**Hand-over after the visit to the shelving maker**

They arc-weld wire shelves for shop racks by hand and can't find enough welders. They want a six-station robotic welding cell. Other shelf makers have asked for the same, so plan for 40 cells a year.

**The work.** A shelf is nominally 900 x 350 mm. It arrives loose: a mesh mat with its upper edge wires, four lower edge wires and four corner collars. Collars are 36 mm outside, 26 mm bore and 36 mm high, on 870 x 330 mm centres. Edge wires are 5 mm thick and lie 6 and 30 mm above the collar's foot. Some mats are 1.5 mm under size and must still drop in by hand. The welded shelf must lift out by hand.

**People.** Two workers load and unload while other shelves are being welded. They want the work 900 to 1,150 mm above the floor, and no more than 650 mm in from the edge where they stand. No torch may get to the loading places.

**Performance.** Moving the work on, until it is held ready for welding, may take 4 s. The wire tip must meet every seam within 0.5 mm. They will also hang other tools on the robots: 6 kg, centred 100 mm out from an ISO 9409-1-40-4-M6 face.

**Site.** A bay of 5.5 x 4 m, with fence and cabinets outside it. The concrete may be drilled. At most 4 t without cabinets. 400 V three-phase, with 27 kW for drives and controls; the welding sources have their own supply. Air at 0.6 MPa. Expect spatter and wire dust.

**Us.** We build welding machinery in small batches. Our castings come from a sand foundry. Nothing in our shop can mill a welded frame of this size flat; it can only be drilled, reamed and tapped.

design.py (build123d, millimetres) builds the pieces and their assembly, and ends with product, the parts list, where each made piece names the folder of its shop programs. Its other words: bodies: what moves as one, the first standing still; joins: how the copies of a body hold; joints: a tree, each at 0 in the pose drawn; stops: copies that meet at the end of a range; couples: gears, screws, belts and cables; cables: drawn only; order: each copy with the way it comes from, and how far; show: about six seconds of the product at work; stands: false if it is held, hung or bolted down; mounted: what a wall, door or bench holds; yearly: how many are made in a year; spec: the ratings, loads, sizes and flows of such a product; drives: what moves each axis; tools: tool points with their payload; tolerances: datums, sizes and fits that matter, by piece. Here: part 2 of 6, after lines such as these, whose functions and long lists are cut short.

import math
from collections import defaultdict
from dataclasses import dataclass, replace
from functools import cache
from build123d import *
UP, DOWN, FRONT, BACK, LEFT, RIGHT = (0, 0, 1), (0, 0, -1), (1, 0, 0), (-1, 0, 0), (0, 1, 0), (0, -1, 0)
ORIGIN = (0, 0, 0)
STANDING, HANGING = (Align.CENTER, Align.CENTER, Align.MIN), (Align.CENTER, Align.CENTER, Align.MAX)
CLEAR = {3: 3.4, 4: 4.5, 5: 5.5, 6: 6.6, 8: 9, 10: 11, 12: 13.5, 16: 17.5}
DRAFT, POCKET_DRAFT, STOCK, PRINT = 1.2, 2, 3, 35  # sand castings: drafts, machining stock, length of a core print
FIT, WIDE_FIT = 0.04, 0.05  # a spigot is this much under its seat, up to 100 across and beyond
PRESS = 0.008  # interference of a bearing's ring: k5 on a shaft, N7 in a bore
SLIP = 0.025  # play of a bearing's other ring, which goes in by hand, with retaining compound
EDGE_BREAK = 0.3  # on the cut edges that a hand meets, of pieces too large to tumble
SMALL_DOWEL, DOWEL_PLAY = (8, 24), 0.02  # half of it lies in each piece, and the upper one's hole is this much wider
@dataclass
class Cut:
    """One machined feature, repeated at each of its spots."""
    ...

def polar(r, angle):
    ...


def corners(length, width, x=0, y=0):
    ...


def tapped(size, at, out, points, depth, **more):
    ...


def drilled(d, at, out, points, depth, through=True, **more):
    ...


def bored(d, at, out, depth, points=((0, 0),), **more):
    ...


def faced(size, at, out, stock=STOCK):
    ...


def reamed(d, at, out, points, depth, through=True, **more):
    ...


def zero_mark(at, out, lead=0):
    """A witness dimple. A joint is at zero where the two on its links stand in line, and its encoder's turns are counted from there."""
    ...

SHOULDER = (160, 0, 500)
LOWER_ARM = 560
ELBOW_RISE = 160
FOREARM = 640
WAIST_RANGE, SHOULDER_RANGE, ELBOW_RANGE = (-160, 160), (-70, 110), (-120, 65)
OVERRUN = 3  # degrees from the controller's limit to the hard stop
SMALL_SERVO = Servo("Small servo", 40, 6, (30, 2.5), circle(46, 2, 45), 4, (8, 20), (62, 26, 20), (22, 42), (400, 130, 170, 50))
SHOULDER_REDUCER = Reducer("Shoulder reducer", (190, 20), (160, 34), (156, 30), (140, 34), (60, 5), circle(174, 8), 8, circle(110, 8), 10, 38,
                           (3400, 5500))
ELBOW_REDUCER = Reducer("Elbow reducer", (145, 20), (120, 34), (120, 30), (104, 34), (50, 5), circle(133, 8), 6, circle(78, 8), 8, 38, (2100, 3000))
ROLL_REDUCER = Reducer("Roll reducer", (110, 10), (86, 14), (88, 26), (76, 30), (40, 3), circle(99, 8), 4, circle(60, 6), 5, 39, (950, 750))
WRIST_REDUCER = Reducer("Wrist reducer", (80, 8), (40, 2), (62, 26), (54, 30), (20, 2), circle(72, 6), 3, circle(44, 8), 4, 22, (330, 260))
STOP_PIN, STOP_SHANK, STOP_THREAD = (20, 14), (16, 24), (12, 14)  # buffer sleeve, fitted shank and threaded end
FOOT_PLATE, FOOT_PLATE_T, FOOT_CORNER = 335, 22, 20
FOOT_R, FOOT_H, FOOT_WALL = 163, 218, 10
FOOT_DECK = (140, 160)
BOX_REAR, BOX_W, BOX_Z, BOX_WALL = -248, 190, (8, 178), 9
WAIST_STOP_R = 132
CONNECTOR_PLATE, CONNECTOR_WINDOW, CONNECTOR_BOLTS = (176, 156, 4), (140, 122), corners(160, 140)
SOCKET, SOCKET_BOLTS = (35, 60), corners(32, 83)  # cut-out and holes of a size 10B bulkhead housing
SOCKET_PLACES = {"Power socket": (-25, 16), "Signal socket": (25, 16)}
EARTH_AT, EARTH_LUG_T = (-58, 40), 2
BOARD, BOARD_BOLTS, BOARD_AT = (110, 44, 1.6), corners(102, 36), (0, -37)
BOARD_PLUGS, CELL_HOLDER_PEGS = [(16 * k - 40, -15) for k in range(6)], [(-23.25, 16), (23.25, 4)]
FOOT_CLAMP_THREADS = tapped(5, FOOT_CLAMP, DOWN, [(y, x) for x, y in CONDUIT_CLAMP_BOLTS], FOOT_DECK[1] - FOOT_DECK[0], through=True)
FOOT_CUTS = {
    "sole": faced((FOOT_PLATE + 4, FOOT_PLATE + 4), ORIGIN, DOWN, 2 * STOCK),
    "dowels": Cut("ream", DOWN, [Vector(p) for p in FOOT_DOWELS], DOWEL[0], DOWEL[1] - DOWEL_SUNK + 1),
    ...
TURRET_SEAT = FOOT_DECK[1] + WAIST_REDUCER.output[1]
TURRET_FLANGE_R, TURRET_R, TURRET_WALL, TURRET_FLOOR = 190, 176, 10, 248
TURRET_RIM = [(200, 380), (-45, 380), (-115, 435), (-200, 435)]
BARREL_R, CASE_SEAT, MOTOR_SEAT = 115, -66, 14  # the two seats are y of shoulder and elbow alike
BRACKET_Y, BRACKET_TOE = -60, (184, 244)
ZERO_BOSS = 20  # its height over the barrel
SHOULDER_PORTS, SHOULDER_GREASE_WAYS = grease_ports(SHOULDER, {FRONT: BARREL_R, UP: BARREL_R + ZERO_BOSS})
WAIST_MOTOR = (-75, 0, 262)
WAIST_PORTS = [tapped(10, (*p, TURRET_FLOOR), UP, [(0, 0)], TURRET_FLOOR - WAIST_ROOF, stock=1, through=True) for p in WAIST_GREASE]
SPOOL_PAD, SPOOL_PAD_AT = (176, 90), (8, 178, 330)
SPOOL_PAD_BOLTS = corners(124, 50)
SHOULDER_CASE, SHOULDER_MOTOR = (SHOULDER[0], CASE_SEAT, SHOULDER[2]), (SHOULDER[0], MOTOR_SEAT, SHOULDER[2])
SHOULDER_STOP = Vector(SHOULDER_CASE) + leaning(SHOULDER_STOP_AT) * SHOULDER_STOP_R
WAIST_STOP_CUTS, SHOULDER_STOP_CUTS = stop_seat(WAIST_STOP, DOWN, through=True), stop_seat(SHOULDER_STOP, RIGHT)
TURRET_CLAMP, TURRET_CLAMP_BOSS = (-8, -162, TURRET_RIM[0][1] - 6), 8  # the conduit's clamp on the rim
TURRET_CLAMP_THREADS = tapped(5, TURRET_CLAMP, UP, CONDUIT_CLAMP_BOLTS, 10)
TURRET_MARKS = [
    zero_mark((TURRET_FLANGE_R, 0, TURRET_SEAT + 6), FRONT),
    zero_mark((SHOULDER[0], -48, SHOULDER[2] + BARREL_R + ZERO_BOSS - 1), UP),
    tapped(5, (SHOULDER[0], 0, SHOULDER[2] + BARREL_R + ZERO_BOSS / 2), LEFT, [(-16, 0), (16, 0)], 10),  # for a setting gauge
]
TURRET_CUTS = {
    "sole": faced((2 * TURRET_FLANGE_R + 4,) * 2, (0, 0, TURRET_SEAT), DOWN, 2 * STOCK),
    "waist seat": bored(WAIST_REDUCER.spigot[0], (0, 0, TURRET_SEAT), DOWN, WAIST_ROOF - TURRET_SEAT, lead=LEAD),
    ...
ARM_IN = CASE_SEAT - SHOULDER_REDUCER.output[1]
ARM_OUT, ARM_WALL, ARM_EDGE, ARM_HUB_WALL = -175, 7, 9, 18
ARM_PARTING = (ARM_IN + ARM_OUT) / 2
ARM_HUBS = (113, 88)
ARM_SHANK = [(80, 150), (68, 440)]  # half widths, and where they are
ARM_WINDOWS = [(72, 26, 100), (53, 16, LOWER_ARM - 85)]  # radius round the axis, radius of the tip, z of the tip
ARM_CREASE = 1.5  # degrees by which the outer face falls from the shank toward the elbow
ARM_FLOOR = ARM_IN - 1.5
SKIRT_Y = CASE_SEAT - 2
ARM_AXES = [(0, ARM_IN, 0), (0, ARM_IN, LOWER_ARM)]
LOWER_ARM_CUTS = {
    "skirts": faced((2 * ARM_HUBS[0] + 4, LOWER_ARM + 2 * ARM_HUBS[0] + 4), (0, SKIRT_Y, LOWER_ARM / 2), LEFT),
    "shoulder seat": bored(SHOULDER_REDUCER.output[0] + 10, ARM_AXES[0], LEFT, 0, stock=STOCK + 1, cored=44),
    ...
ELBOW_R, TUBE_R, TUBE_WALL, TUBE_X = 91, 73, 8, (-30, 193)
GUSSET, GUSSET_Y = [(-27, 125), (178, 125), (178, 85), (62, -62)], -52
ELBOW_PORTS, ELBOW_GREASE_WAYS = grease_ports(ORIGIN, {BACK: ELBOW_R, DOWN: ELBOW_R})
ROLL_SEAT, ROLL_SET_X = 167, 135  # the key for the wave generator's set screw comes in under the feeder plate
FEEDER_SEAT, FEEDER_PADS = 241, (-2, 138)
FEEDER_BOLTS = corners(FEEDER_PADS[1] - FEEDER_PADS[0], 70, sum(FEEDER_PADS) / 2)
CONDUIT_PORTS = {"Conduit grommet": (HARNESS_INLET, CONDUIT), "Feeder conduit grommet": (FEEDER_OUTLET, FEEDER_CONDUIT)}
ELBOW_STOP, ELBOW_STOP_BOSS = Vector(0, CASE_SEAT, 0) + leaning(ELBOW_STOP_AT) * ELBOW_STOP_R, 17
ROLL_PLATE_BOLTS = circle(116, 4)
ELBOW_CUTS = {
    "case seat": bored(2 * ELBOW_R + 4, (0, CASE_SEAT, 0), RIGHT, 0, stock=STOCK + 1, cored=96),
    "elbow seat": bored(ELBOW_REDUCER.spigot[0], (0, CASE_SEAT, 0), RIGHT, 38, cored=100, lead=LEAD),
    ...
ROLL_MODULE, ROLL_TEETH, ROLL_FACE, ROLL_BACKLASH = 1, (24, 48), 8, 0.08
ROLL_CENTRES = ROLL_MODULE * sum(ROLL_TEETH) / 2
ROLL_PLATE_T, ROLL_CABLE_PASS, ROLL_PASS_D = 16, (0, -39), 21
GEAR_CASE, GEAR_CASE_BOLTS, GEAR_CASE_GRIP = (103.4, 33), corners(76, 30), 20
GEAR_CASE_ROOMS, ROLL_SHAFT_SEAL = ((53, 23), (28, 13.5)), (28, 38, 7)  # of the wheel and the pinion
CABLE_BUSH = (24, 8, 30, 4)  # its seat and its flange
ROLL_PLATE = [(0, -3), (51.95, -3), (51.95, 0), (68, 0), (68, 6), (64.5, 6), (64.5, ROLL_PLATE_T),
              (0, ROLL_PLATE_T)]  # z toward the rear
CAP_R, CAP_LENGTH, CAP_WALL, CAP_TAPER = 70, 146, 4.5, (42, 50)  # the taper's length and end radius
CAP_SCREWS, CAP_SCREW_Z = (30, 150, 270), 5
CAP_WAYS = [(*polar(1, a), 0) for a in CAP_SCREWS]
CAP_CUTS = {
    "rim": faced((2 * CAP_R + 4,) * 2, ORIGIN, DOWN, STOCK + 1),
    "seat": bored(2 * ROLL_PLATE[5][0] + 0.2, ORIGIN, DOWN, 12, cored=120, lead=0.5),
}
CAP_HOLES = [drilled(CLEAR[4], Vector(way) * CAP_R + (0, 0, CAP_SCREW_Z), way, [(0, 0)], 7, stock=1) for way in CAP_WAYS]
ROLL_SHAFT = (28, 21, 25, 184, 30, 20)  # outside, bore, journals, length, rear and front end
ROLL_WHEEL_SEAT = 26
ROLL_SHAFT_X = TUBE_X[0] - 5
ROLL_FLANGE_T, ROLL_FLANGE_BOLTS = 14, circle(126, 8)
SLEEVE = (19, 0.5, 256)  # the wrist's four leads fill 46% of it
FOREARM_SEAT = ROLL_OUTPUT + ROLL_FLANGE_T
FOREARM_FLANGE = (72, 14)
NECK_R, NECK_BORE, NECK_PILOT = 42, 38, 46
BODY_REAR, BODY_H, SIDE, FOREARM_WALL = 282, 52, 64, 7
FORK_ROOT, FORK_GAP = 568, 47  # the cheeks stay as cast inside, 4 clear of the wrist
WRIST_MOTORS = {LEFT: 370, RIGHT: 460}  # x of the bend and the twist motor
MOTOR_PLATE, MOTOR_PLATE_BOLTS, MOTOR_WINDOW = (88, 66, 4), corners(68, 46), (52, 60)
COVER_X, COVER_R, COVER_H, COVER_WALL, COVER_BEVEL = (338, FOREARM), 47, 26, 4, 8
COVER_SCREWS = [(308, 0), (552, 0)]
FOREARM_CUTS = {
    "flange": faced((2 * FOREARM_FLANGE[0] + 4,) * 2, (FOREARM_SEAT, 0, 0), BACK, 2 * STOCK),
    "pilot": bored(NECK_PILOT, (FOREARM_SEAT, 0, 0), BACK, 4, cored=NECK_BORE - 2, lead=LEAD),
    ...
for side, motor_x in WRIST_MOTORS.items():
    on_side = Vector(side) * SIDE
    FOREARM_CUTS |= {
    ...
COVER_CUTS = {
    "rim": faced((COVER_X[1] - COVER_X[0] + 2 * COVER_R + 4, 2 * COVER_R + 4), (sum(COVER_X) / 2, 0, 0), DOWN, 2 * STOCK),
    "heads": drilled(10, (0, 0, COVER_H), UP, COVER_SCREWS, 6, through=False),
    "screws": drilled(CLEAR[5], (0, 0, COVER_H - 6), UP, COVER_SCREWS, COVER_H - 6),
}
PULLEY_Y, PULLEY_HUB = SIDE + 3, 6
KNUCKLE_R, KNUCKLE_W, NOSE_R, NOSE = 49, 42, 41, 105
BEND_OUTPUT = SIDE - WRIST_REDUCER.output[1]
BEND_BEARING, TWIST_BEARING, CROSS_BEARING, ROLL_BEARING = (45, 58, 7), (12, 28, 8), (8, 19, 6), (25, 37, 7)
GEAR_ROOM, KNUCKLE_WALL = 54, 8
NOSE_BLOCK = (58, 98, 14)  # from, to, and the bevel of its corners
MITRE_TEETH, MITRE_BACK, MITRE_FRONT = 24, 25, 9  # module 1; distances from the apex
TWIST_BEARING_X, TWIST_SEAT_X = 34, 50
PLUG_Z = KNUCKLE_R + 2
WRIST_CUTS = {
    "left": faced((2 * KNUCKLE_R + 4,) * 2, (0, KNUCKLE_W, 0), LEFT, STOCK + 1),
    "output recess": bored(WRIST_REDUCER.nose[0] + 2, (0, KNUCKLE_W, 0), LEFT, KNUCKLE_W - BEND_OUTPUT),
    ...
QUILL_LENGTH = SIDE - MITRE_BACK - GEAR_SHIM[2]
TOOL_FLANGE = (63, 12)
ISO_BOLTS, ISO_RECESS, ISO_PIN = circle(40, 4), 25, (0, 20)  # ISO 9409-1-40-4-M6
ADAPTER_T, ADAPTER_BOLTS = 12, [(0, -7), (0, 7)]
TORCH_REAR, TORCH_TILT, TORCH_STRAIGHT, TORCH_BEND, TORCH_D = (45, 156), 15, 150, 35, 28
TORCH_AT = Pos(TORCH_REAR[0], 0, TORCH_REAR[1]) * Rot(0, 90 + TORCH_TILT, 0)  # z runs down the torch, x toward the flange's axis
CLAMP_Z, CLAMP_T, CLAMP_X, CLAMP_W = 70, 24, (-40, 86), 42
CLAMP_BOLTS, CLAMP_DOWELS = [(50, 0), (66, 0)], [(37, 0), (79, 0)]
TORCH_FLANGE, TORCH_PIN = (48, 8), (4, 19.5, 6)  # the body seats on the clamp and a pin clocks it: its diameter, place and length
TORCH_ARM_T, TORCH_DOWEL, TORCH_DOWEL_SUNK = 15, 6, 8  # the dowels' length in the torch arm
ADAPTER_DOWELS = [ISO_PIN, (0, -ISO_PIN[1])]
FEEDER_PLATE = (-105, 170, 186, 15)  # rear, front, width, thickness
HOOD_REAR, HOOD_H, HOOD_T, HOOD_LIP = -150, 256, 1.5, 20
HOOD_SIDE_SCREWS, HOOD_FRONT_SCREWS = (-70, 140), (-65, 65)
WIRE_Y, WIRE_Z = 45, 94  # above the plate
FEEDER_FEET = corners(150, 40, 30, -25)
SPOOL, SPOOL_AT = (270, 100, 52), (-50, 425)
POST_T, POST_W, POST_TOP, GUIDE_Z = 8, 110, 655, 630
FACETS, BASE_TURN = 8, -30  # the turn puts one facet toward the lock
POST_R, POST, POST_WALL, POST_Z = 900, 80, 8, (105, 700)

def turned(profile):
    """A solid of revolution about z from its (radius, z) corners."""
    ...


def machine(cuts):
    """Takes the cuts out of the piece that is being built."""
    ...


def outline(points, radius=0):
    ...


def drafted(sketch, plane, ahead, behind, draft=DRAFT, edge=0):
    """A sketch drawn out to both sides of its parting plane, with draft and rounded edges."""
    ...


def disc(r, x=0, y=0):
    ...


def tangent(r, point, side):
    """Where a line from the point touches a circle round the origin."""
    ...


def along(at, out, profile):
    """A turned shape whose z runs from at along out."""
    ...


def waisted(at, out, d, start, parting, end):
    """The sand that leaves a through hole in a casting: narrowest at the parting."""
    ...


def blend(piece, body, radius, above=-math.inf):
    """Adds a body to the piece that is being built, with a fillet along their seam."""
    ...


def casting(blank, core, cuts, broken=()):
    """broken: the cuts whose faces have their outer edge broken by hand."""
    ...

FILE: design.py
# ================================================================ the arm's castings
def foot_blank():
    parting = Plane.XY.offset(FOOT_PLATE_T)
    box_length = -BOX_REAR + STOCK + 2
    lug = 180 - WAIST_RANGE[1] - OVERRUN - math.degrees(STOP_PIN[0] / 2 / WAIST_STOP_R)
    recess_depth = FOOT_H - FOOT_DECK[1] - STOCK
    stop = outline([polar(122, 180 - lug), polar(156, 180 - lug), polar(156, 180 + lug), polar(122, 180 + lug)], 2)
    with BuildPart() as blank:
        add(drafted(outline(corners(FOOT_PLATE, FOOT_PLATE), FOOT_CORNER), parting, 0, FOOT_PLATE_T + STOCK))
        add(drafted(disc(FOOT_R), parting, FOOT_H - FOOT_PLATE_T, 0))
        blend(blank, drafted(outline(corners(box_length - 100, BOX_W, -box_length / 2 - 50), 6), parting, BOX_Z[1] - FOOT_PLATE_T,
                             FOOT_PLATE_T - BOX_Z[0]), 6, above=FOOT_PLATE_T + 8)
        add(drafted(disc(FOOT_R - FOOT_WALL - 4), Plane.XY.offset(FOOT_H), 0, recess_depth, POCKET_DRAFT), mode=Mode.SUBTRACT)
        add(drafted(stop, Plane.XY.offset(FOOT_DECK[1]), recess_depth + 1, 0))
        add(along((0, 0, FOOT_PLATE_T), UP, [(FOOT_R - 5, 0), (FOOT_R + 3.5, 0), (FOOT_R + 1, 1), (FOOT_R - 0.2, 4), (FOOT_R - 5, 4)]))
        add(waisted(ORIGIN, UP, 72, FOOT_DECK[0] - 10, FOOT_DECK[0] - 9, FOOT_H), mode=Mode.SUBTRACT)
    return blank.part


def foot_core():
    inner, roof = FOOT_R - FOOT_WALL - 1, FOOT_DECK[0] - STOCK
    rear = BOX_REAR + BOX_WALL
    with BuildPart() as core:
        add(turned([(0, -PRINT - STOCK), (inner - 2, -PRINT - STOCK), (inner, FOOT_PLATE_T), (inner - 3, roof - 8), (inner - 11, roof), (0, roof)]))
        with BuildSketch(Plane.XZ) as room:
            Polygon((rear, BOX_Z[0] + BOX_WALL), (-100, BOX_Z[0] + BOX_WALL), (-100, roof - 10), (-170, roof - 10), (-170, BOX_Z[1] - BOX_WALL),
                    (rear, BOX_Z[1] - BOX_WALL), align=None)
            fillet(room.vertices(), 3)
        extrude(amount=BOX_W / 2 - BOX_WALL - 1, both=True)
    return core.part


def make_foot():
    return casting(foot_blank(), foot_core(), [*FOOT_CUTS.values(), FOOT_CLAMP_THREADS])


def turret_side(lift):
    """All that lies under the turret's stepped rim, or under a rim that is higher by lift."""
    sole = TURRET_SEAT - 2 * STOCK
    return drafted(outline([(-200, sole), (200, sole), *[(x, z + lift) for x, z in TURRET_RIM]], 8), Plane.XZ, 200, 200)


def shoulder_bracket():
    x, _, z = SHOULDER
    toe = Vector(BRACKET_TOE) - (x, z)
    front = Vector(tangent(BARREL_R, (toe.X, toe.Y), 1)) + (x, z)
    with BuildSketch() as side:
        with BuildLine():
            Polyline((x - BARREL_R, z), (x - BARREL_R, BRACKET_TOE[1]), BRACKET_TOE, front)
            ThreePointArc(front, (x, z + BARREL_R), (x - BARREL_R, z))
        make_face()
    with BuildPart() as bracket:
        add(drafted(side.sketch, Plane.XZ, -BRACKET_Y, 0))
        add(drafted(side.sketch, Plane.XZ, 0, MOTOR_SEAT - 1, edge=10))
        add(along(SHOULDER_MOTOR, LEFT, [(0, -4), (94, -4), (88, STOCK), (0, STOCK)]))
        add(along(SHOULDER_CASE, RIGHT, [(0, -8), (BARREL_R - 2, -8), (BARREL_R - 2.5, STOCK), (0, STOCK)]))
        add(along(SHOULDER_STOP, RIGHT, [(0, -8), (11, -8), (10.5, STOCK), (0, STOCK)]))
        add(drafted(outline(corners(64, 2 * ZERO_BOSS, x, z + BARREL_R), 6), Plane.XZ, 56, 0))  # boss for the zero mark
    return bracket.part


def turret_blank():
    x, y, z = SPOOL_PAD_AT
    top = TURRET_RIM[-1][1] + 10
    with BuildPart() as blank:
        add(turned([(0, 200), (TURRET_FLANGE_R, 200), (TURRET_FLANGE_R, 238), (TURRET_R + 4, 244), (TURRET_R, 256), (TURRET_R - 3, top), (0, top)]))
        add(turret_side(0), mode=Mode.INTERSECT)
        add(drafted(outline(corners(SPOOL_PAD[0] + 7, SPOOL_PAD[1] + 7, x, z), 12), Plane.XZ, 0, y + STOCK))
        add(shoulder_bracket())
        add(waisted(SHOULDER, LEFT, 102, CASE_SEAT - 5, 0, MOTOR_SEAT + 5), mode=Mode.SUBTRACT)
        add(drafted(disc(77, SHOULDER[0], SHOULDER[2]), Plane.XZ.offset(STOCK - CASE_SEAT), 0, 38, POCKET_DRAFT), mode=Mode.SUBTRACT)
    return blank.part


def turret_core():
    inner = TURRET_R - TURRET_WALL
    with BuildPart() as web:
        add(shoulder_bracket())
        add(drafted(outline(corners(92, 120, 106, 322), 14), Plane.XZ.offset(-MOTOR_SEAT), 58, 0, POCKET_DRAFT), mode=Mode.SUBTRACT)
    with BuildPart() as bosses:  # they run down the wall as ribs, and are fed from the floor
        with Locations(*[(at.X, at.Y, TURRET_SEAT) for at in TURRET_CLAMP_THREADS.spots]):
            Cylinder(TURRET_CLAMP_BOSS, TURRET_RIM[-1][1] - TURRET_SEAT, align=STANDING)
        add(turret_side(0), mode=Mode.INTERSECT)
    with BuildPart() as core:
        add(turned([(0, TURRET_FLOOR), (inner - 8, TURRET_FLOOR), (inner, TURRET_FLOOR + 8), (inner - 3, 480), (0, 480)]))
        add(turret_side(PRINT), mode=Mode.INTERSECT)
        add(web.part, mode=Mode.SUBTRACT)
        add(along(WAIST_MOTOR, UP, [(0, -20), (59, -20), (54, STOCK), (0, STOCK)]), mode=Mode.SUBTRACT)
        add(bosses.part, mode=Mode.SUBTRACT)
    return core.part


def make_turret():
    return casting(turret_blank(), turret_core(), [*TURRET_CUTS.values(), *WAIST_STOP_CUTS.values(), *SHOULDER_STOP_CUTS.values(),
                                                   *WAIST_PORTS, *SHOULDER_PORTS, *SHOULDER_GREASE_WAYS, *TURRET_MARKS, TURRET_CLAMP_THREADS])


def lower_arm_outline(inset=0):
    (low, z0), (high, z1) = ARM_SHANK
    with BuildSketch() as side:
        Circle(ARM_HUBS[0] + 2 - inset)
        with Locations((0, LOWER_ARM)):
            Circle(ARM_HUBS[1] + 2 - inset)
        lean = (low - high) / (z1 - z0)
        root, tip = low + lean * z0 - inset, low + lean * (z0 - LOWER_ARM) - inset
        Polygon((root, 0), (tip, LOWER_ARM), (-tip, LOWER_ARM), (-root, 0), align=None)
        fillet(side.vertices().filter_by(lambda v: 10 < v.Y < LOWER_ARM - 10), 110 + inset)
    return side.sketch


def teardrop(axis_z, r, tip_r, tip_z):
    length = abs(tip_z - axis_z)
    lean = math.degrees(math.asin((r - tip_r) / length))
    a, b = Vector(polar(r, lean)), Vector(polar(tip_r, lean)) + (0, length)
    with BuildSketch() as drop:
        with BuildLine():
            Line(a, b)
            ThreePointArc(b, (0, length + tip_r), (-b.X, b.Y))
            Line((-b.X, b.Y), (-a.X, a.Y))
            ThreePointArc((-a.X, a.Y), (0, -r), a)
        make_face()
    return Pos(0, axis_z) * Rot(0, 0, 0 if tip_z > axis_z else 180) * drop.sketch


def arm_crease(inset=0):
    return Plane((0, ARM_OUT + inset, ARM_SHANK[1][1]), z_dir=(0, *polar(1, -ARM_CREASE)))


def lower_arm_blank():
    half, skirt = (ARM_IN - ARM_OUT) / 2, SKIRT_Y - ARM_IN + STOCK
    with BuildPart() as blank:
        add(drafted(lower_arm_outline(), Plane.XZ.offset(-ARM_PARTING), half, half, edge=ARM_EDGE))
        split(bisect_by=arm_crease())
        for axis, r, reducer in zip(ARM_AXES, ARM_HUBS, (SHOULDER_REDUCER, ELBOW_REDUCER)):
            inner, boss, floor = reducer.flange[0] / 2 + 2.5, reducer.output[0] / 2 + 1, ARM_FLOOR - ARM_IN
            add(along(axis, LEFT, [(0, -12), (r + 0.6, -12), (r - 0.6, skirt), (0, skirt)]))
            add(along(axis, LEFT, [(0, STOCK), (boss, STOCK), (boss + 3, floor), (inner - 2, floor), (inner, floor + 2), (inner + 1, skirt),
                                   (0, skirt)]), mode=Mode.SUBTRACT)
            add(waisted(axis, LEFT, reducer.pilot[0] - 8, -ARM_HUB_WALL - 8, -ARM_HUB_WALL - 7, 10), mode=Mode.SUBTRACT)
    return blank.part


def lower_arm_core():
    half = (ARM_IN - ARM_OUT) / 2 - ARM_WALL
    with BuildPart() as core:
        add(drafted(lower_arm_outline(ARM_WALL), Plane.XZ.offset(-ARM_PARTING), half, half, edge=4))
        split(bisect_by=arm_crease(ARM_WALL))
        for axis, r, window in zip(ARM_AXES, ARM_HUBS, ARM_WINDOWS):
            seat = ARM_HUB_WALL + STOCK
            add(along(axis, RIGHT, [(0, 0), (r - 14, 0), (window[0], seat), (0, seat)]), mode=Mode.SUBTRACT)
            add(drafted(teardrop(axis[2], *window), Plane.XZ.offset(-ARM_OUT - 15), 15 + PRINT, 0))
    return core.part


def make_lower_arm():
    return casting(lower_arm_blank(), lower_arm_core(), LOWER_ARM_CUTS)


def elbow_blank():
    rear, front = TUBE_X[0] - STOCK, TUBE_X[1] + STOCK
    (x0, z0), (x1, z1) = GUSSET[2:]
    with BuildPart() as blank:
        add(along((0, 0, ELBOW_RISE), FRONT,
                  [(0, rear - 3), (TUBE_R - 2, rear), (TUBE_R, rear + 6), (TUBE_R, front - 42), (TUBE_R + 2, front - 36), (TUBE_R + 2, front),
                   (0, front + 3)]))
        add(drafted(disc(ELBOW_R), Plane.XZ, STOCK - CASE_SEAT, 0))
        add(along(ORIGIN, LEFT, [(0, 0), (ELBOW_R, 0), (ELBOW_R - 0.4, MOTOR_SEAT - 2), (ELBOW_R - 5, MOTOR_SEAT + STOCK), (0, MOTOR_SEAT + STOCK)]))
        add(drafted(outline([(GUSSET[0][0], 40), *GUSSET], 10), Plane.XZ, -GUSSET_Y, MOTOR_SEAT + 2, edge=5))
        add(drafted(outline([(x0 - 3, z0 + 30), (x0 - 17, z0 + 30), (x0 - 17, z0 + 3), (x1 + 33, z1 + 66), (x1 + 44, z1 + 60), (x0 - 3, z0 + 1)], 3),
                    Plane.XZ, 0, 36))  # rib along the gusset
        for x in FEEDER_PADS:
            add(drafted(outline(corners(32, 50, x, FEEDER_SEAT + STOCK + 1 - 25), 4), Plane.XZ, 48, 48))
        add(along(ELBOW_STOP, RIGHT, [(0, -24), (ELBOW_STOP_BOSS + 1, -24), (ELBOW_STOP_BOSS, STOCK), (0, STOCK)]))
        for (x, y, z), d in CONDUIT_PORTS.values():
            blend(blank, drafted(disc(d / 2 + 9, x, z), Plane.XZ, STOCK - y, 0), 3)
        add(waisted(ORIGIN, LEFT, 102, CASE_SEAT - 5, 0, MOTOR_SEAT + 5), mode=Mode.SUBTRACT)
    return blank.part


def elbow_core():
    (rear, front), inner = TUBE_X, TUBE_R - TUBE_WALL
    rear_bore, front_bore = 49, 40
    with BuildPart() as core:
        add(along((0, 0, ELBOW_RISE), FRONT, [
            (0, rear - PRINT - 3), (rear_bore, rear - PRINT), (rear_bore, rear + 20), (inner, rear + 30), (inner, ROLL_SEAT - 30),
            (front_bore, ROLL_SEAT - 18),
            (front_bore, ROLL_SEAT + STOCK), (53, ROLL_SEAT + STOCK + 1), (53, front + PRINT), (0, front + PRINT + 3)]))
        with BuildSketch(Plane.XZ.offset(TUBE_WALL - MOTOR_SEAT)) as room:  # the gusset is hollow
            Polygon((40, 120), (40, 92), (92, 40), (98, 2), (150, 66), (135, 120), align=None)
            fillet(room.vertices(), 5)
        extrude(amount=MOTOR_SEAT - GUSSET_Y - 2 * TUBE_WALL)
    return core.part


def make_elbow_housing():
    return casting(elbow_blank(), elbow_core(), [*ELBOW_CUTS.values(), *ELBOW_PORTS, *ELBOW_GREASE_WAYS],
                   [ELBOW_CUTS[name] for name in ("front", "rear", "case seat", "inlet seat", "outlet seat")])


def forearm_rib(plane, reach):
    """A pair of ribs between the flange's screws."""
    x0, x1, r = FOREARM_SEAT + 4, BODY_REAR + 10, FOREARM_FLANGE[0] - 2
    with BuildPart() as rib:
        with BuildSketch(plane):
            Polygon((x0, r), (x0 + 14, r), (x1, reach), (x1, -reach), (x0 + 14, -r), (x0, -r), align=None)
        extrude(amount=6 if plane == Plane.XZ else 5, both=True)
        if plane == Plane.XZ:
            add(drafted(outline(corners(2 * x1, 12, x1)), Plane.XY, r + 1, r + 1), mode=Mode.INTERSECT)
    return rib.part


def forearm_blank():
    r, t = FOREARM_FLANGE
    wide, tip = SIDE + STOCK + 0.5, FOREARM + BODY_H + 10
    plan = [(BODY_REAR - 14, -30), (BODY_REAR + 12, -wide), (tip, -wide), (tip, 1 - FORK_GAP), (FORK_ROOT, 1 - FORK_GAP)]
    with BuildPart() as blank:
        add(drafted(outline([*plan, *[(x, -y) for x, y in reversed(plan)]], 9), Plane.XY, BODY_H, BODY_H, edge=6))
        with BuildSketch(Plane.XZ):
            with BuildLine():
                Polyline((FOREARM, BODY_H + 1), (BODY_REAR + 50, BODY_H + 1), (BODY_REAR - 20, 38), (BODY_REAR - 20, -38),
                         (BODY_REAR + 50, -BODY_H - 1), (FOREARM, -BODY_H - 1))
                ThreePointArc((FOREARM, -BODY_H - 1), (FOREARM + BODY_H + 1, 0), (FOREARM, BODY_H + 1))
            make_face()
        extrude(amount=100, both=True, mode=Mode.INTERSECT)
        add(along((FOREARM_SEAT, 0, 0), FRONT,
                  [(0, -2 * STOCK), (NECK_BORE / 2, -2 * STOCK), (r, -2), (r, t), (r - 2, t + 1.5), (NECK_R + 5, t + 3), (NECK_R, t + 8),
                   (NECK_R - 6, BODY_REAR - FOREARM_SEAT + 8), (0, BODY_REAR - FOREARM_SEAT + 8)]))
        add(forearm_rib(Plane.XY, 58))
        add(forearm_rib(Plane.XZ, 44))
    return blank.part


def forearm_core():
    with BuildPart() as core:
        add(drafted(outline(corners(FORK_ROOT - FOREARM_WALL - 298, 2 * (SIDE - FOREARM_WALL), (FORK_ROOT - FOREARM_WALL + 298) / 2), 6), Plane.XY,
                    BODY_H - FOREARM_WALL - 2, BODY_H - FOREARM_WALL - 2, edge=4))
        add(along((FOREARM_SEAT, 0, 0), FRONT, [(0, -PRINT - 2), (NECK_BORE / 2, -PRINT), (NECK_BORE / 2, 95), (0, 95)]))
        for side, x in WRIST_MOTORS.items():
            add(drafted(outline(corners(MOTOR_WINDOW[0], 14 + PRINT, x, side[1] * (SIDE - 7 + PRINT / 2))), Plane.XY, MOTOR_WINDOW[1] / 2,
                        MOTOR_WINDOW[1] / 2))
    return core.part


def make_forearm():
    r, t = FOREARM_FLANGE
    with BuildPart() as piece:
        add(casting(forearm_blank(), forearm_core(), FOREARM_CUTS, [FOREARM_CUTS[name] for name in ("flange", ("side", LEFT), ("side", RIGHT))]))
        with BuildSketch(Plane.XY):  # breaks the rim at the screws' seats too
            with Locations((FOREARM_SEAT + t, r)):
                Polygon((-EDGE_BREAK, 0), (0, -EDGE_BREAK), (1, -EDGE_BREAK), (1, 1), (-EDGE_BREAK, 1), align=None)
        revolve(axis=Axis.X, mode=Mode.SUBTRACT)
    return piece.part


def cover_body(wall):
    with BuildSketch() as plan:
        with Locations((sum(COVER_X) / 2, 0)):
            SlotCenterToCenter(COVER_X[1] - COVER_X[0], 2 * (COVER_R - wall))
    with BuildPart() as body:
        add(drafted(plan.sketch, Plane.XY.offset(-STOCK), COVER_H + STOCK - wall, 0, POCKET_DRAFT))
        chamfer(body.faces().sort_by(Axis.Z)[-1].edges(), COVER_BEVEL - 0.6 * wall)
    return body.part


def side_cover_blank():
    return cover_body(0)


def side_cover_core():
    (x0, _), (x1, _), roof = *COVER_SCREWS, COVER_H - COVER_WALL
    with BuildPart() as core:
        add(cover_body(COVER_WALL))
        for x, y in COVER_SCREWS:
            add(along((x, y, 0), UP, [(0, -STOCK), (8.5, -STOCK), (7, roof - 3), (8, roof - 1), (10, roof), (0, roof)]), mode=Mode.SUBTRACT)
        for x in (x0 + 70, x1 + 70):
            add(drafted(disc(32, x), Plane.XY.offset(-STOCK), 0, PRINT, POCKET_DRAFT))
    return core.part


def make_side_cover():
    return casting(side_cover_blank(), side_cover_core(), COVER_CUTS)


def wrist_blank():
    wide = KNUCKLE_W + STOCK
    with BuildPart() as blank:
        add(drafted(disc(KNUCKLE_R), Plane.XZ, wide, wide, edge=6))
        add(along(ORIGIN, FRONT, [(0, 0), (NOSE_R - 3, 0), (NOSE_R - 3, 56), (NOSE_R, 62), (NOSE_R, NOSE + STOCK), (0, NOSE + STOCK + 2)]))
        start, end, bevel = NOSE_BLOCK
        with BuildPart(mode=Mode.PRIVATE) as block:
            add(drafted(outline(corners(end - start, 2 * NOSE_R + 2, (start + end) / 2)), Plane.XZ, NOSE_R + 0.5, NOSE_R + 0.5))
            chamfer(block.edges().filter_by(Axis.X).filter_by(lambda edge: abs(edge.center().Y) > 1), bevel)
        add(block.part)
        blend(blank, along(ORIGIN, UP, [(0, 30), (27, 30), (25, PLUG_Z + 2), (0, PLUG_Z + 4)]), 3)
    return blank.part


def wrist_core():
    r, floor = GEAR_ROOM / 2 - STOCK, BEND_OUTPUT - KNUCKLE_WALL - STOCK
    with BuildPart() as core:
        add(along(ORIGIN, RIGHT, [(0, -floor), (r - 1, -floor), (r, 0), (r - 2, KNUCKLE_W + PRINT), (0, KNUCKLE_W + PRINT)]))
        add(along(ORIGIN, FRONT, [(0, 0), (11, 0), (11, 52), (26, 60), (26, NOSE - 22), (17, NOSE - 14), (17, NOSE + PRINT), (0, NOSE + PRINT + 1)]))
    return core.part


def make_wrist_body():
    return casting(wrist_blank(), wrist_core(), WRIST_CUTS, [WRIST_CUTS[name] for name in ("nose", "plug seat")])


def faceted(profile, sections):
    """A turned shape with eight flats, whose distance from the axis is given at some heights."""
    with BuildPart() as body:
        for z, apothem in sections:
            with BuildSketch(Plane.XY.offset(z)):
                RegularPolygon(apothem, 8, major_radius=False, rotation=22.5)
        loft(ruled=True)
        add(turned(profile), mode=Mode.INTERSECT)
    return body.part


def rear_cap_blank():
    taper, end_r = CAP_TAPER
    return faceted([(0, -STOCK), (CAP_R, -STOCK), (CAP_R - 3.5, CAP_LENGTH), (0, CAP_LENGTH)],
                   [(-STOCK, CAP_R + 4), (CAP_LENGTH - taper, CAP_R - 2), (CAP_LENGTH - 5, end_r + 3), (CAP_LENGTH, end_r - 3)])


def rear_cap_core():
    (taper, end_r), w = CAP_TAPER, CAP_WALL
    return faceted([(0, -PRINT), (46, -PRINT), (48, -STOCK), (CAP_R - 9, -STOCK), (CAP_R - 2.5 - w, CAP_LENGTH - taper - 1),
                    (CAP_R - 3.5 - w, CAP_LENGTH - w), (0, CAP_LENGTH - w)],
                   [(-PRINT, CAP_R), (CAP_LENGTH - taper - 1, CAP_R - 2 - w), (CAP_LENGTH - w - 3, end_r - 0.5), (CAP_LENGTH - w, end_r - 4.5)])


def make_rear_cap():
    return casting(rear_cap_blank(), rear_cap_core(), [*CAP_CUTS.values(), *CAP_HOLES])


# ================================================================ turned, milled and sheet pieces
def break_edges(piece):
    """Chamfers the edges that the flat piece which is being built has so far, on both sides."""
    under, *_, top = piece.faces().sort_by(Axis.Z)
    chamfer([*under.edges(), *top.edges()], EDGE_BREAK)


def plate(points, thickness, cuts=(), radius=0, broken=False):
    """A flat piece that stands on z = 0."""
    with BuildPart() as piece:
        extrude(outline(points, radius), amount=thickness, dir=UP)
        if broken:
            break_edges(piece)
        machine(cuts)
    return piece.part


def lathe_piece(profile, cuts=()):
    with BuildPart() as piece:
        add(turned(profile))
        machine(cuts)
    return piece.part


def holes(size, points, thickness):
    """Clearance holes through a flat piece."""
    return drilled(CLEAR[size], (0, 0, thickness), UP, points, thickness)


def threads_in(size, points, thickness):
    return tapped(size, (0, 0, thickness), UP, points, thickness, through=True)


def dowels_in(points, thickness, play=0):
    return reamed(SMALL_DOWEL[0] + play, (0, 0, thickness), UP, points, thickness)


def involute_gear(module, teeth, backlash):
    """A 20 degree spur gear's outline, with a tooth on +x."""
    pitch_r = module * teeth / 2
    base, root, tip = pitch_r * math.cos(math.radians(20)), pitch_r - 1.25 * module, pitch_r + module
    roll = lambda r: math.degrees(math.tan(a := math.acos(min(base / r, 1))) - a)
    half = lambda r: 90 / teeth - math.degrees(backlash / 2 / pitch_r) + roll(pitch_r) - roll(r)
    low, blend = max(base, root + 0.4 * module), math.degrees(0.3 * module / root)  # the hob leaves a fillet at the root
    flank = [low, (low + tip) / 2, tip]
    with BuildSketch() as gear:
        with BuildLine():
            for k in range(teeth):
                a = 360 * k / teeth
                for way in (-1, 1):
                    ThreePointArc(*[polar(r, a + way * half(r)) for r in flank])
                    ThreePointArc(polar(low, a + way * half(low)), polar(root + 0.3 * (low - root), a + way * (half(low) + 0.35 * blend)),
                                  polar(root, a + way * (half(low) + blend)))
                Line(polar(tip, a - half(tip)), polar(tip, a + half(tip)))
                Line(polar(root, a + half(low) + blend), polar(root, a + 360 / teeth - half(low) - blend))
        make_face()
    return gear.sketch


def set_screw_hole(size, r, z, bore):
    return tapped(size, (r, 0, z), FRONT, [(0, 0)], r - bore / 2 + 1, stock=0.5, through=True)


def flat_on(d, z, length, depth=0.5):
    """The flat on a shaft that a set screw bears on."""
    return faced((d, length), (d / 2 - depth, 0, z), FRONT, depth)


CONNECTOR_CUTS = [
    holes(5, CONNECTOR_BOLTS, CONNECTOR_PLATE[2]),
    drilled(4.2, (*BOARD_AT, CONNECTOR_PLATE[2]), UP, BOARD_BOLTS, CONNECTOR_PLATE[2]),
    threads_in(4, [EARTH_AT, *[(x + u, y + v) for x, y in SOCKET_PLACES.values() for u, v in SOCKET_BOLTS]], CONNECTOR_PLATE[2]),
]


def make_connector_plate():
    with BuildPart() as piece:
        add(plate(corners(*CONNECTOR_PLATE[:2]), CONNECTOR_PLATE[2], CONNECTOR_CUTS, 6))
        with BuildSketch():
            with Locations(*SOCKET_PLACES.values()):
                RectangleRounded(*SOCKET, 2)
        extrude(amount=CONNECTOR_PLATE[2], mode=Mode.SUBTRACT)
    return piece.part


def make_battery_board():  # keeps the encoders' counts while the cabinet is off
    return plate(corners(*BOARD[:2]), BOARD[2],
                 [drilled(d, (0, 0, BOARD[2]), UP, points, BOARD[2]) for d, points in ((3.2, BOARD_BOLTS), (2.6, CELL_HOLDER_PEGS))])


ROLL_MOTOR_AT = (0, ROLL_CENTRES, ROLL_PLATE_T)

ROLL_PLATE_CUTS = {
    "relief": bored(30, (0, 0, ROLL_PLATE[0][1]), DOWN, ROLL_BEARING[2] + 3),
    "bush seat": bored(CABLE_BUSH[0], (0, 0, ROLL_PLATE_T), UP, ROLL_PLATE_T - ROLL_BEARING[2], lead=0.5, through=True),
    "bearing": bored(ROLL_BEARING[1] + SLIP, (0, 0, ROLL_PLATE[0][1]), DOWN, ROLL_BEARING[2] + 1, cored=30, lead=0.5),
    "gear case": tapped(5, (0, 0, ROLL_PLATE[0][1]), DOWN, GEAR_CASE_BOLTS, 12),
    "pinion way": bored(GEAR_CASE_ROOMS[1][0], ROLL_MOTOR_AT, UP, ROLL_PLATE_T + 3, through=True),
    "motor pilot": bored(SMALL_SERVO.spigot[0], ROLL_MOTOR_AT, UP, 4, cored=GEAR_CASE_ROOMS[1][0], lead=0.5),
    "motor": tapped(4, ROLL_MOTOR_AT, UP, SMALL_SERVO.bolts, 11),
    "cable pass": drilled(ROLL_PASS_D, (0, 0, ROLL_PLATE_T), UP, [ROLL_CABLE_PASS], ROLL_PLATE_T + 3, lead=1),
    "heads": drilled(9.5, (0, 0, ROLL_PLATE_T), UP, ROLL_PLATE_BOLTS, 8, through=False),
    "screws": drilled(CLEAR[5], (0, 0, ROLL_PLATE_T - 8), UP, ROLL_PLATE_BOLTS, ROLL_PLATE_T - 8),
}
ROLL_PLATE_HOLES = [tapped(4, Vector(way) * ROLL_PLATE[5][0] + (0, 0, ROLL_PLATE[4][1] + CAP_SCREW_Z), way, [(0, 0)], 7, stock=0.5)
                    for way in CAP_WAYS]


def make_roll_motor_plate():
    return lathe_piece(ROLL_PLATE, [*ROLL_PLATE_CUTS.values(), *ROLL_PLATE_HOLES])


def gear_case_profile():
    """Its open side lies on z = 0, and the rest below."""
    (d, length), (room, depth), (shaft, seat, width) = GEAR_CASE, GEAR_CASE_ROOMS[0], ROLL_SHAFT_SEAL
    r, way = d / 2, shaft / 2 + 1
    return [(room / 2, 0), (r, 0), (r, 1 - length), (r - 1, -length), (seat / 2 + 0.5, -length), (seat / 2, 0.5 - length), (seat / 2, width - length),
            (way, width - length), (way, -depth), (room / 2, -depth)]


GEAR_CASE_CUTS = {
    "pinion room": bored(GEAR_CASE_ROOMS[1][0], (0, ROLL_CENTRES, 0), UP, GEAR_CASE_ROOMS[1][1]),
    "cable pass": drilled(ROLL_PASS_D, (*ROLL_CABLE_PASS, -GEAR_CASE[1]), DOWN, [(0, 0)], GEAR_CASE[1], lead=1),
    "heads": drilled(9.5, (0, 0, -GEAR_CASE[1]), DOWN, GEAR_CASE_BOLTS, GEAR_CASE[1] - GEAR_CASE_GRIP, through=False),
    "screws": drilled(CLEAR[5], (0, 0, -GEAR_CASE_GRIP), DOWN, GEAR_CASE_BOLTS, GEAR_CASE_GRIP),
}


def make_roll_gear_case():  # packed with grease, on liquid gasket; it keeps the gears and the cables apart
    return lathe_piece(gear_case_profile(), GEAR_CASE_CUTS.values())


def cable_bush_profile():
    """Its flange stands on z = 0. The sleeve turns in it, and ends behind its flared lip."""
    (seat, depth, flange, t), guide, lip = CABLE_BUSH, SLEEVE[0] / 2 + 0.15, SLEEVE[0] / 2 - SLEEVE[1] - 0.2
    r = seat / 2 + 0.04
    return [(guide + 0.5, -depth), (r - 0.5, -depth), (r, 0.5 - depth), (r, 0), (flange / 2, 0), (flange / 2, t), (lip + 3.5, t), (lip + 1, t - 2),
            (lip, t - 5), (lip, -3), (guide, -3), (guide, 0.5 - depth)]


def make_cable_bush():
    return turned(cable_bush_profile())


def roll_shaft_profile():
    outside, bore, journal, length, rear, front = ROLL_SHAFT
    r, R, j, tight, seat = bore / 2, outside / 2, (journal - 0.01) / 2, (journal + PRESS) / 2, (ROLL_WHEEL_SEAT - 0.01) / 2
    return [(r, 0), (tight - 0.5, 0), (tight, 0.5), (tight, ROLL_BEARING[2]), (seat, ROLL_BEARING[2]), (seat, rear), (R, rear), (R, length - front - 2),
            (R - 0.5, length - front), (j, length - front), (j, length - 0.5), (j - 0.5, length), (r, length)]


# teeth, bore, hub, length, set screw from the toothed end
ROLL_PINION, ROLL_WHEEL = (ROLL_TEETH[0], SMALL_SERVO.shaft[0], 19, 28, 19), (ROLL_TEETH[1], ROLL_WHEEL_SEAT, 36, 18, 13)
ROLL_WHEEL_X = ROLL_SHAFT_X + ROLL_SHAFT[4] - ROLL_WHEEL[3]
ROLL_SHAFT_FLATS = [flat_on(ROLL_WHEEL_SEAT, ROLL_SHAFT[4] - ROLL_WHEEL[3] + ROLL_WHEEL[4], 8),
                    flat_on(ROLL_SHAFT[2], ROLL_SET_X - ROLL_SHAFT_X, 8)]


def make_roll_shaft():
    return lathe_piece(roll_shaft_profile(), ROLL_SHAFT_FLATS)


def roll_gear_profile(teeth, bore, hub, length, _):
    r, tip = bore / 2, ROLL_MODULE * (teeth + 2) / 2
    return [(r + 0.4, 0), (tip, 0), (tip, ROLL_FACE), (hub / 2, ROLL_FACE), (hub / 2, length - 0.5), (hub / 2 - 0.5, length), (r + 0.4, length),
            (r, length - 0.4), (r, 0.4)]


def roll_gear_screw(*sizes):
    _, bore, hub, _, z = sizes
    return set_screw_hole(4, hub / 2, z, bore)


def roll_gear(sizes):
    with BuildPart() as piece:
        add(turned(roll_gear_profile(*sizes)))
        extrude(involute_gear(ROLL_MODULE, sizes[0], ROLL_BACKLASH), amount=sizes[3], dir=UP, mode=Mode.INTERSECT)
        machine([roll_gear_screw(*sizes)])
    return piece.part


def make_roll_pinion():
    return roll_gear(ROLL_PINION)


def make_roll_wheel():
    return roll_gear(ROLL_WHEEL)


def roll_flange_profile():
    seat, bore, r, t = ROLL_REDUCER.pilot[0] / 2, SLEEVE[0] / 2 + 0.05, FOREARM_FLANGE[0], ROLL_FLANGE_T
    pilot = (NECK_PILOT - FIT) / 2
    return [(seat + 0.5, 0), (r - 1, 0), (r, 1), (r, t), (pilot, t), (pilot, t + 2.5), (pilot - 0.5, t + 3), (bore, t + 3), (bore, 4.5),
            (bore + 0.5, 4), (seat, 4), (seat, 0.5)]


ROLL_FLANGE_CUTS = {
    "heads": drilled(9.5, (0, 0, ROLL_FLANGE_T), UP, ROLL_REDUCER.output_bolts, 6, through=False),
    "screws": drilled(CLEAR[5], (0, 0, ROLL_FLANGE_T - 6), UP, ROLL_REDUCER.output_bolts, ROLL_FLANGE_T - 6),
    "forearm": threads_in(6, ROLL_FLANGE_BOLTS, ROLL_FLANGE_T),
}


def make_roll_flange():
    return lathe_piece(roll_flange_profile(), ROLL_FLANGE_CUTS)


def cable_sleeve_profile():
    d, wall, length = SLEEVE
    r, edge = d / 2 - wall, wall / 2
    return [(r + edge, 0), (d / 2, 0), (d / 2, length), (r + edge, length), (r, length - edge), (r, edge)]


def make_cable_sleeve():  # keeps the wrist cables off the spinning roll shaft
    return turned(cable_sleeve_profile())


MOTOR_PLATE_CUTS = [threads_in(4, SMALL_SERVO.bolts, MOTOR_PLATE[2]),
                    drilled(SMALL_SERVO.spigot[0] + 0.2, (0, 0, MOTOR_PLATE[2]), UP, [(0, 0)], MOTOR_PLATE[2])]
BELT_TAKE_UP = 5


def make_wrist_motor_plate():  # its slots tension the belt
    with BuildPart() as piece:
        add(plate(corners(*MOTOR_PLATE[:2]), MOTOR_PLATE[2], MOTOR_PLATE_CUTS, 5))
        with BuildSketch():
            with Locations(*MOTOR_PLATE_BOLTS):
                SlotCenterToCenter(BELT_TAKE_UP, CLEAR[4])
        extrude(amount=MOTOR_PLATE[2], mode=Mode.SUBTRACT)
    return piece.part


def quill_profile():
    (flange, t), body, end = WRIST_REDUCER.flange, (WRIST_REDUCER.nose[0] - FIT) / 2, QUILL_LENGTH
    journal, seat, width, shoulder = (BEND_BEARING[0] + PRESS) / 2, (CROSS_BEARING[1] - PRESS) / 2, CROSS_BEARING[2], SIDE - KNUCKLE_W
    return [(seat + 0.4, 0), (flange / 2 - 0.5, 0), (flange / 2, 0.5), (flange / 2, t), (body, t), (body, shoulder - 2.5), (body - 0.5, shoulder - 2),
            (journal + 1.5, shoulder - 2),
            (journal + 1.5, shoulder), (journal, shoulder), (journal, shoulder + 7.5), (journal - 0.5, shoulder + 8), (14, shoulder + 8), (14, end),
            (seat + 0.4, end), (seat, end - 0.4), (seat, end - width), (seat - 1.5, end - width), (seat - 1.5, width), (seat, width), (seat, 0.4)]


QUILL_CUTS = [drilled(CLEAR[3], ORIGIN, DOWN, WRIST_REDUCER.case_bolts, WRIST_REDUCER.flange[1])]


def make_quill():  # carries the wrist's right side and the cross shaft
    return lathe_piece(quill_profile(), QUILL_CUTS)


CROSS_SHAFT_Y = (PULLEY_Y + 17, MITRE_FRONT + 2)  # its ends, right of the middle
SET_SCREW_Z = 3  # from the back of a pulley's or mitre gear's hub


def cross_shaft_profile():
    r, length = (CROSS_BEARING[0] - SLIP) / 2, CROSS_SHAFT_Y[0] - CROSS_SHAFT_Y[1]
    start = CROSS_SHAFT_Y[0] - SIDE + CROSS_BEARING[2]
    end = start + QUILL_LENGTH - 2 * CROSS_BEARING[2]
    return [(0, 0), (r - 0.4, 0), (r, 0.4), (r, start), (5, start), (5, end), (r, end), (r, length - 0.4), (r - 0.4, length), (0, length)]


CROSS_SHAFT_FLATS = [flat_on(CROSS_BEARING[0], CROSS_SHAFT_Y[0] - y, 6) for y in (PULLEY_Y + SET_SCREW_Z + 0.5, MITRE_BACK - SET_SCREW_Z - 0.5)]


def make_cross_shaft():
    return lathe_piece(cross_shaft_profile(), CROSS_SHAFT_FLATS)


TWIST_SHAFT_X, TWIST_SOCKET = (MITRE_FRONT + 2, NOSE - 4), (20, 18)  # its ends; the socket's diameter and depth


def twist_shaft_profile():
    (x0, x1), r, j = TWIST_SHAFT_X, (CROSS_BEARING[0] - 0.01) / 2, (TWIST_BEARING[0] + PRESS) / 2
    end, shoulder, bore = x1 - x0, TWIST_BEARING_X + TWIST_BEARING[2] - x0, SMALL_SERVO.shaft[0] / 2
    R, depth = TWIST_SOCKET[0] / 2, TWIST_SOCKET[1]
    return [(0, 0), (r - 0.4, 0), (r, 0.4), (r, MITRE_BACK - x0), (j - 0.5, MITRE_BACK - x0), (j, MITRE_BACK - x0 + 0.5), (j, shoulder),
            (j + 1.5, shoulder), (j + 1.5, end - 30), (R, end - 26),
            (R, end - 0.5), (R - 0.5, end), (bore, end), (bore, end - depth), (0, end - depth - 2.4)]


TWIST_SET_Z = TWIST_SHAFT_X[1] - TWIST_SHAFT_X[0] - 10
TWIST_SHAFT_CUTS = [flat_on(CROSS_BEARING[0], MITRE_BACK - SET_SCREW_Z - 0.5 - TWIST_SHAFT_X[0], 6),
                    set_screw_hole(4, TWIST_SOCKET[0] / 2, TWIST_SET_Z, SMALL_SERVO.shaft[0])]


def make_twist_shaft():
    return lathe_piece(twist_shaft_profile(), TWIST_SHAFT_CUTS)


def tool_flange_profile():
    R, t, recess, pilot = TOOL_FLANGE[0] / 2, TOOL_FLANGE[1], ISO_RECESS / 2, WRIST_REDUCER.pilot[0] / 2
    return [(pilot + 0.5, 0), (R - 0.5, 0), (R, 0.5), (R, t - 1), (R - 1, t), (recess + 0.5, t), (recess, t - 0.5), (recess, t - 6), (pilot, t - 6),
            (pilot, 0.5)]


FLANGE_BOLTS = WRIST_REDUCER.output_bolts[::2]
TOOL_FLANGE_CUTS = {
    "heads": drilled(7.5, (0, 0, TOOL_FLANGE[1]), UP, FLANGE_BOLTS, 5, through=False),
    "screws": drilled(CLEAR[4], (0, 0, TOOL_FLANGE[1] - 5), UP, FLANGE_BOLTS, TOOL_FLANGE[1] - 5),
    "tool": threads_in(6, ISO_BOLTS, TOOL_FLANGE[1]),
    "pin": Cut("ream", UP, [Vector(*ISO_PIN, TOOL_FLANGE[1])], 6, TOOL_FLANGE[1], through=True),
}


TOOL_FLANGE_ZERO = zero_mark((TOOL_FLANGE[0] / 2, 0, TOOL_FLANGE[1] / 2), FRONT)


def make_tool_flange():  # ISO 9409-1-40-4-M6
    return lathe_piece(tool_flange_profile(), [*TOOL_FLANGE_CUTS.values(), TOOL_FLANGE_ZERO])


def adapter_profile():
    R, spigot = TOOL_FLANGE[0] / 2, (ISO_RECESS - FIT) / 2
    return [(0, -4), (spigot - 0.5, -4), (spigot, -3.5), (spigot, 0), (R, 0), (R, ADAPTER_T - 2), (R - 2, ADAPTER_T), (0, ADAPTER_T)]


ADAPTER_CUTS = {
    "flange holes": holes(6, ISO_BOLTS, ADAPTER_T),
    "pin": Cut("ream", DOWN, [Vector(*ISO_PIN, 0)], 6.03, ADAPTER_T, through=True),
    "dowel": Cut("ream", DOWN, [Vector(ADAPTER_DOWELS[1])], TORCH_DOWEL, ADAPTER_T, through=True),
    "heads": drilled(9, (0, 0, -4), DOWN, ADAPTER_BOLTS, 9, through=False),
    "arm holes": drilled(CLEAR[5], (0, 0, 5), DOWN, ADAPTER_BOLTS, ADAPTER_T - 5),
}


def make_torch_adapter():  # fits ISO 9409-1-40-4-M6
    return lathe_piece(adapter_profile(), ADAPTER_CUTS)


def on_torch(x, z):
    """A point of the torch's own section, as the tool flange sees it."""
    return (TORCH_AT * Pos(x, 0, z)).position


def torch_arm_outline():
    inner, foot = CLAMP_DOWELS[0][0] - 7, ISO_PIN[1] + 7
    head = [on_torch(CLAMP_X[1], CLAMP_Z), on_torch(inner, CLAMP_Z), on_torch(inner, CLAMP_Z - 20)]
    knee = on_torch(CLAMP_X[1], CLAMP_Z - 20)
    return [(ADAPTER_T, -foot), (ADAPTER_T + 12, -foot), (ADAPTER_T + 19, -4), (knee.X, knee.Z), *[(p.X, p.Z) for p in head], (ADAPTER_T + 12, foot),
            (ADAPTER_T, foot)]


TORCH_WAY = tuple(on_torch(0, 1) - on_torch(0, 0))
TORCH_ARM_CUTS = [
    tapped(5, (ADAPTER_T, 0, 0), BACK, ADAPTER_BOLTS, 11),
    Cut("tap", TORCH_WAY, [on_torch(x, CLAMP_Z) for x, _ in CLAMP_BOLTS], 5, 13),
    reamed(TORCH_DOWEL + 0.03, (ADAPTER_T, 0, 0), BACK, ADAPTER_DOWELS, TORCH_DOWEL_SUNK + 0.5, through=False),
    Cut("ream", TORCH_WAY, [on_torch(x, CLAMP_Z) for x, _ in CLAMP_DOWELS], TORCH_DOWEL, TORCH_DOWEL_SUNK),
]


def make_torch_arm():
    with BuildPart() as piece:
        with BuildSketch(Plane.XZ):
            Polygon(*torch_arm_outline(), align=None)
        extrude(amount=TORCH_ARM_T / 2, both=True)
        machine(TORCH_ARM_CUTS)
    return piece.part


CLAMP_SLIT, CLAMP_EAR, CLAMP_CORNER = 2, 24, 8
CLAMP_PINCH = (-26, CLAMP_EAR / 2, CLAMP_T / 2)
TORCH_CLAMP_CUTS = {
    "bore": bored(TORCH_D, (0, 0, CLAMP_T), UP, CLAMP_T, lead=0.5, through=True),
    "arm holes": holes(5, CLAMP_BOLTS, CLAMP_T),
    "dowels": reamed(TORCH_DOWEL + 0.03, (0, 0, CLAMP_T), UP, CLAMP_DOWELS, CLAMP_T),
    "pin": reamed(TORCH_PIN[0], (TORCH_PIN[1], 0, CLAMP_T), UP, [(0, 0)], CLAMP_T),
    "pinch hole": drilled(CLEAR[6], CLAMP_PINCH, LEFT, [(0, 0)], CLAMP_EAR / 2),
    "pinch thread": tapped(6, (CLAMP_PINCH[0], 0, CLAMP_PINCH[2]), LEFT, [(0, 0)], CLAMP_EAR / 2, through=True),
}


def torch_clamp_outline():
    (x0, x1), w, ear = CLAMP_X, CLAMP_W / 2, CLAMP_EAR / 2
    half = [(x0, ear), (-15, ear), (-9, w), (14, w), (34, ear), (x1, ear)]
    return [(x, -y) for x, y in half] + half[::-1]


def make_torch_clamp():
    with BuildPart() as piece:
        add(plate(torch_clamp_outline(), CLAMP_T, TORCH_CLAMP_CUTS, CLAMP_CORNER))
        with Locations((CLAMP_X[0] / 2 - 1, 0)):
            Box(-CLAMP_X[0], CLAMP_SLIT, CLAMP_T, align=STANDING, mode=Mode.SUBTRACT)
    return piece.part


def feeder_plate_outline():
    rear, front, width, _ = FEEDER_PLATE
    return corners(front - rear, width, (front + rear) / 2)


FEEDER_HEADS, SCREW_CAP = 9, (17, 2.8)  # a plug over each earthed screw keeps wire dust from bridging it to the live feeder
FEEDER_PLATE_CUTS = {
    "heads": drilled(SCREW_CAP[0], (0, 0, FEEDER_PLATE[3]), UP, FEEDER_BOLTS, FEEDER_HEADS, through=False),
    "screws": drilled(CLEAR[8], (0, 0, FEEDER_PLATE[3] - FEEDER_HEADS), UP, FEEDER_BOLTS, FEEDER_PLATE[3] - FEEDER_HEADS),
    "feeder": threads_in(6, FEEDER_FEET, FEEDER_PLATE[3]),
    "side": tapped(5, (0, -FEEDER_PLATE[2] / 2, FEEDER_PLATE[3] / 2), RIGHT, [(x, 0) for x in HOOD_SIDE_SCREWS], 12),
    "front": tapped(5, (FEEDER_PLATE[1], 0, FEEDER_PLATE[3] / 2), FRONT, [(y, 0) for y in HOOD_FRONT_SCREWS], 12),
}


def make_feeder_plate():  # insulates the live feeder from the arm
    return plate(feeder_plate_outline(), FEEDER_PLATE[3], FEEDER_PLATE_CUTS)


def flange_section(t, radius, length):
    """A right-angle bend and its flange. The sheet arrives along +x with its upper face on y = 0, and turns down."""
    with BuildSketch() as section:
        with BuildLine():
            outer, inner = radius + t, radius
            RadiusArc((0, 0), (outer, -outer), outer)
            Polyline((outer, -outer), (outer, -length), (inner, -length), (inner, -outer))
            RadiusArc((inner, -outer), (0, -t), -inner)
            Line((0, -t), (0, 0))
        make_face()
    return section.sketch


HOOD_BEND = 2
HOOD_TOP = (HOOD_REAR, FEEDER_PLATE[1] - HOOD_BEND, FEEDER_PLATE[2] / 2 - HOOD_BEND)  # rear, front and side edge of the flat roof
HOOD_RELIEF, HOOD_OUTLET = 1.5, 50
SWITCH_SOCKET, SWITCH_SOCKET_AT = 12, (-50, 36)  # for the lead of the torch's collision switch


def make_feeder_hood():  # open to the left and the rear, where the wire is threaded
    rear, front, side = HOOD_TOP
    z = FEEDER_PLATE[3] / 2
    with BuildPart() as piece:
        with Locations(((rear + front) / 2, 0, HOOD_H)):
            Box(front - rear, 2 * side, HOOD_T, align=HANGING)
        for at, out, length, width in (((front, 0), FRONT, HOOD_H, 2 * (side - HOOD_RELIEF)),
                                       (((rear + front - HOOD_RELIEF) / 2, -side), RIGHT, HOOD_H, front - rear - HOOD_RELIEF),
                                       (((rear + front - HOOD_RELIEF) / 2, side), LEFT, HOOD_LIP, front - rear - HOOD_RELIEF)):
            plane = Plane((*at, HOOD_H), x_dir=out, z_dir=Vector(out).cross(Vector(UP)))
            extrude(plane * flange_section(HOOD_T, HOOD_BEND, length), amount=width / 2, both=True)
        cut_faces = piece.faces().filter_by(lambda face: face.area < HOOD_T / 2 * face.outer_wire().length)
        rim = [edge for face in cut_faces for edge in face.edges() if edge.length > 2 * HOOD_RELIEF]  # all but the corner reliefs
        chamfer(rim, EDGE_BREAK)
        machine([
            drilled(CLEAR[5], (0, -FEEDER_PLATE[2] / 2 - HOOD_T, z), RIGHT, [(x, 0) for x in HOOD_SIDE_SCREWS], HOOD_T),
            drilled(CLEAR[5], (FEEDER_PLATE[1] + HOOD_T, 0, z), FRONT, [(y, 0) for y in HOOD_FRONT_SCREWS], HOOD_T),
            drilled(HOOD_OUTLET, (FEEDER_PLATE[1] + HOOD_T, WIRE_Y, FEEDER_PLATE[3] + WIRE_Z), FRONT, [(0, 0)], HOOD_T),
            drilled(SWITCH_SOCKET, (FEEDER_PLATE[1] + HOOD_T, *SWITCH_SOCKET_AT), FRONT, [(0, 0)], HOOD_T),
        ])
    return piece.part


def spool_post_outline():
    x, (w, h), (px, _, pz) = SPOOL_AT[0], SPOOL_PAD, SPOOL_PAD_AT
    return [(x - POST_W / 2, pz - h / 2), (px + w / 2, pz - h / 2), (px + w / 2, pz + h / 2), (x + POST_W / 2, pz + h / 2),
            (x + POST_W / 2, POST_TOP), (x - POST_W / 2, POST_TOP)]


SPOOL_POST_CUTS = [holes(8, [(SPOOL_PAD_AT[0] + u, SPOOL_PAD_AT[2] + v) for u, v in SPOOL_PAD_BOLTS], POST_T), holes(16, [SPOOL_AT], POST_T),
                   holes(8, [(SPOOL_AT[0], GUIDE_Z)], POST_T)]


def make_spool_post():
    return plate(spool_post_outline(), POST_T, SPOOL_POST_CUTS, 4, broken=True)


GUIDE_ROD = (20, 80, 62)  # diameter, length, where the wire passes
WIRE_GUIDE_CUTS = [tapped(8, ORIGIN, DOWN, [(0, 0)], 20), drilled(8, (GUIDE_ROD[0] / 2, 0, GUIDE_ROD[2]), FRONT, [(0, 0)], GUIDE_ROD[0]),
                   tapped(8, (0, 0, GUIDE_ROD[1]), UP, [(0, 0)], GUIDE_ROD[1] - GUIDE_ROD[2] - 1, through=True)]  # its screw grips the liner


def make_wire_guide():
    return lathe_piece(rod_profile(*GUIDE_ROD[:2]), WIRE_GUIDE_CUTS)


# ================================================================ base and pedestals
def tube(w, h, wall, length, start=0, end=0, cuts=()):
    """A box section along x with its middle on the origin. An end's mitre moves it by tan(mitre) * y."""
    with BuildPart() as piece:
        with BuildSketch(Plane.YZ):
            RectangleRounded(w, h, wall + 1)
            RectangleRounded(w - 2 * wall, h - 2 * wall, 1, mode=Mode.SUBTRACT)
        extrude(amount=length / 2 + 2 * w, both=True)
        split(bisect_by=Plane((-length / 2, 0, 0), z_dir=(*polar(1, -start), 0)))
        split(bisect_by=Plane((length / 2, 0, 0), z_dir=(*polar(-1, -end), 0)))
        machine(cuts)
    return piece.part


HALF_FACET = 180 / FACETS


def half_span(r):
    """Half the gap between two posts, at this distance from the table's axis."""
    return r * math.tan(math.radians(HALF_FACET)) - POST / 2 / math.cos(math.radians(HALF_FACET))
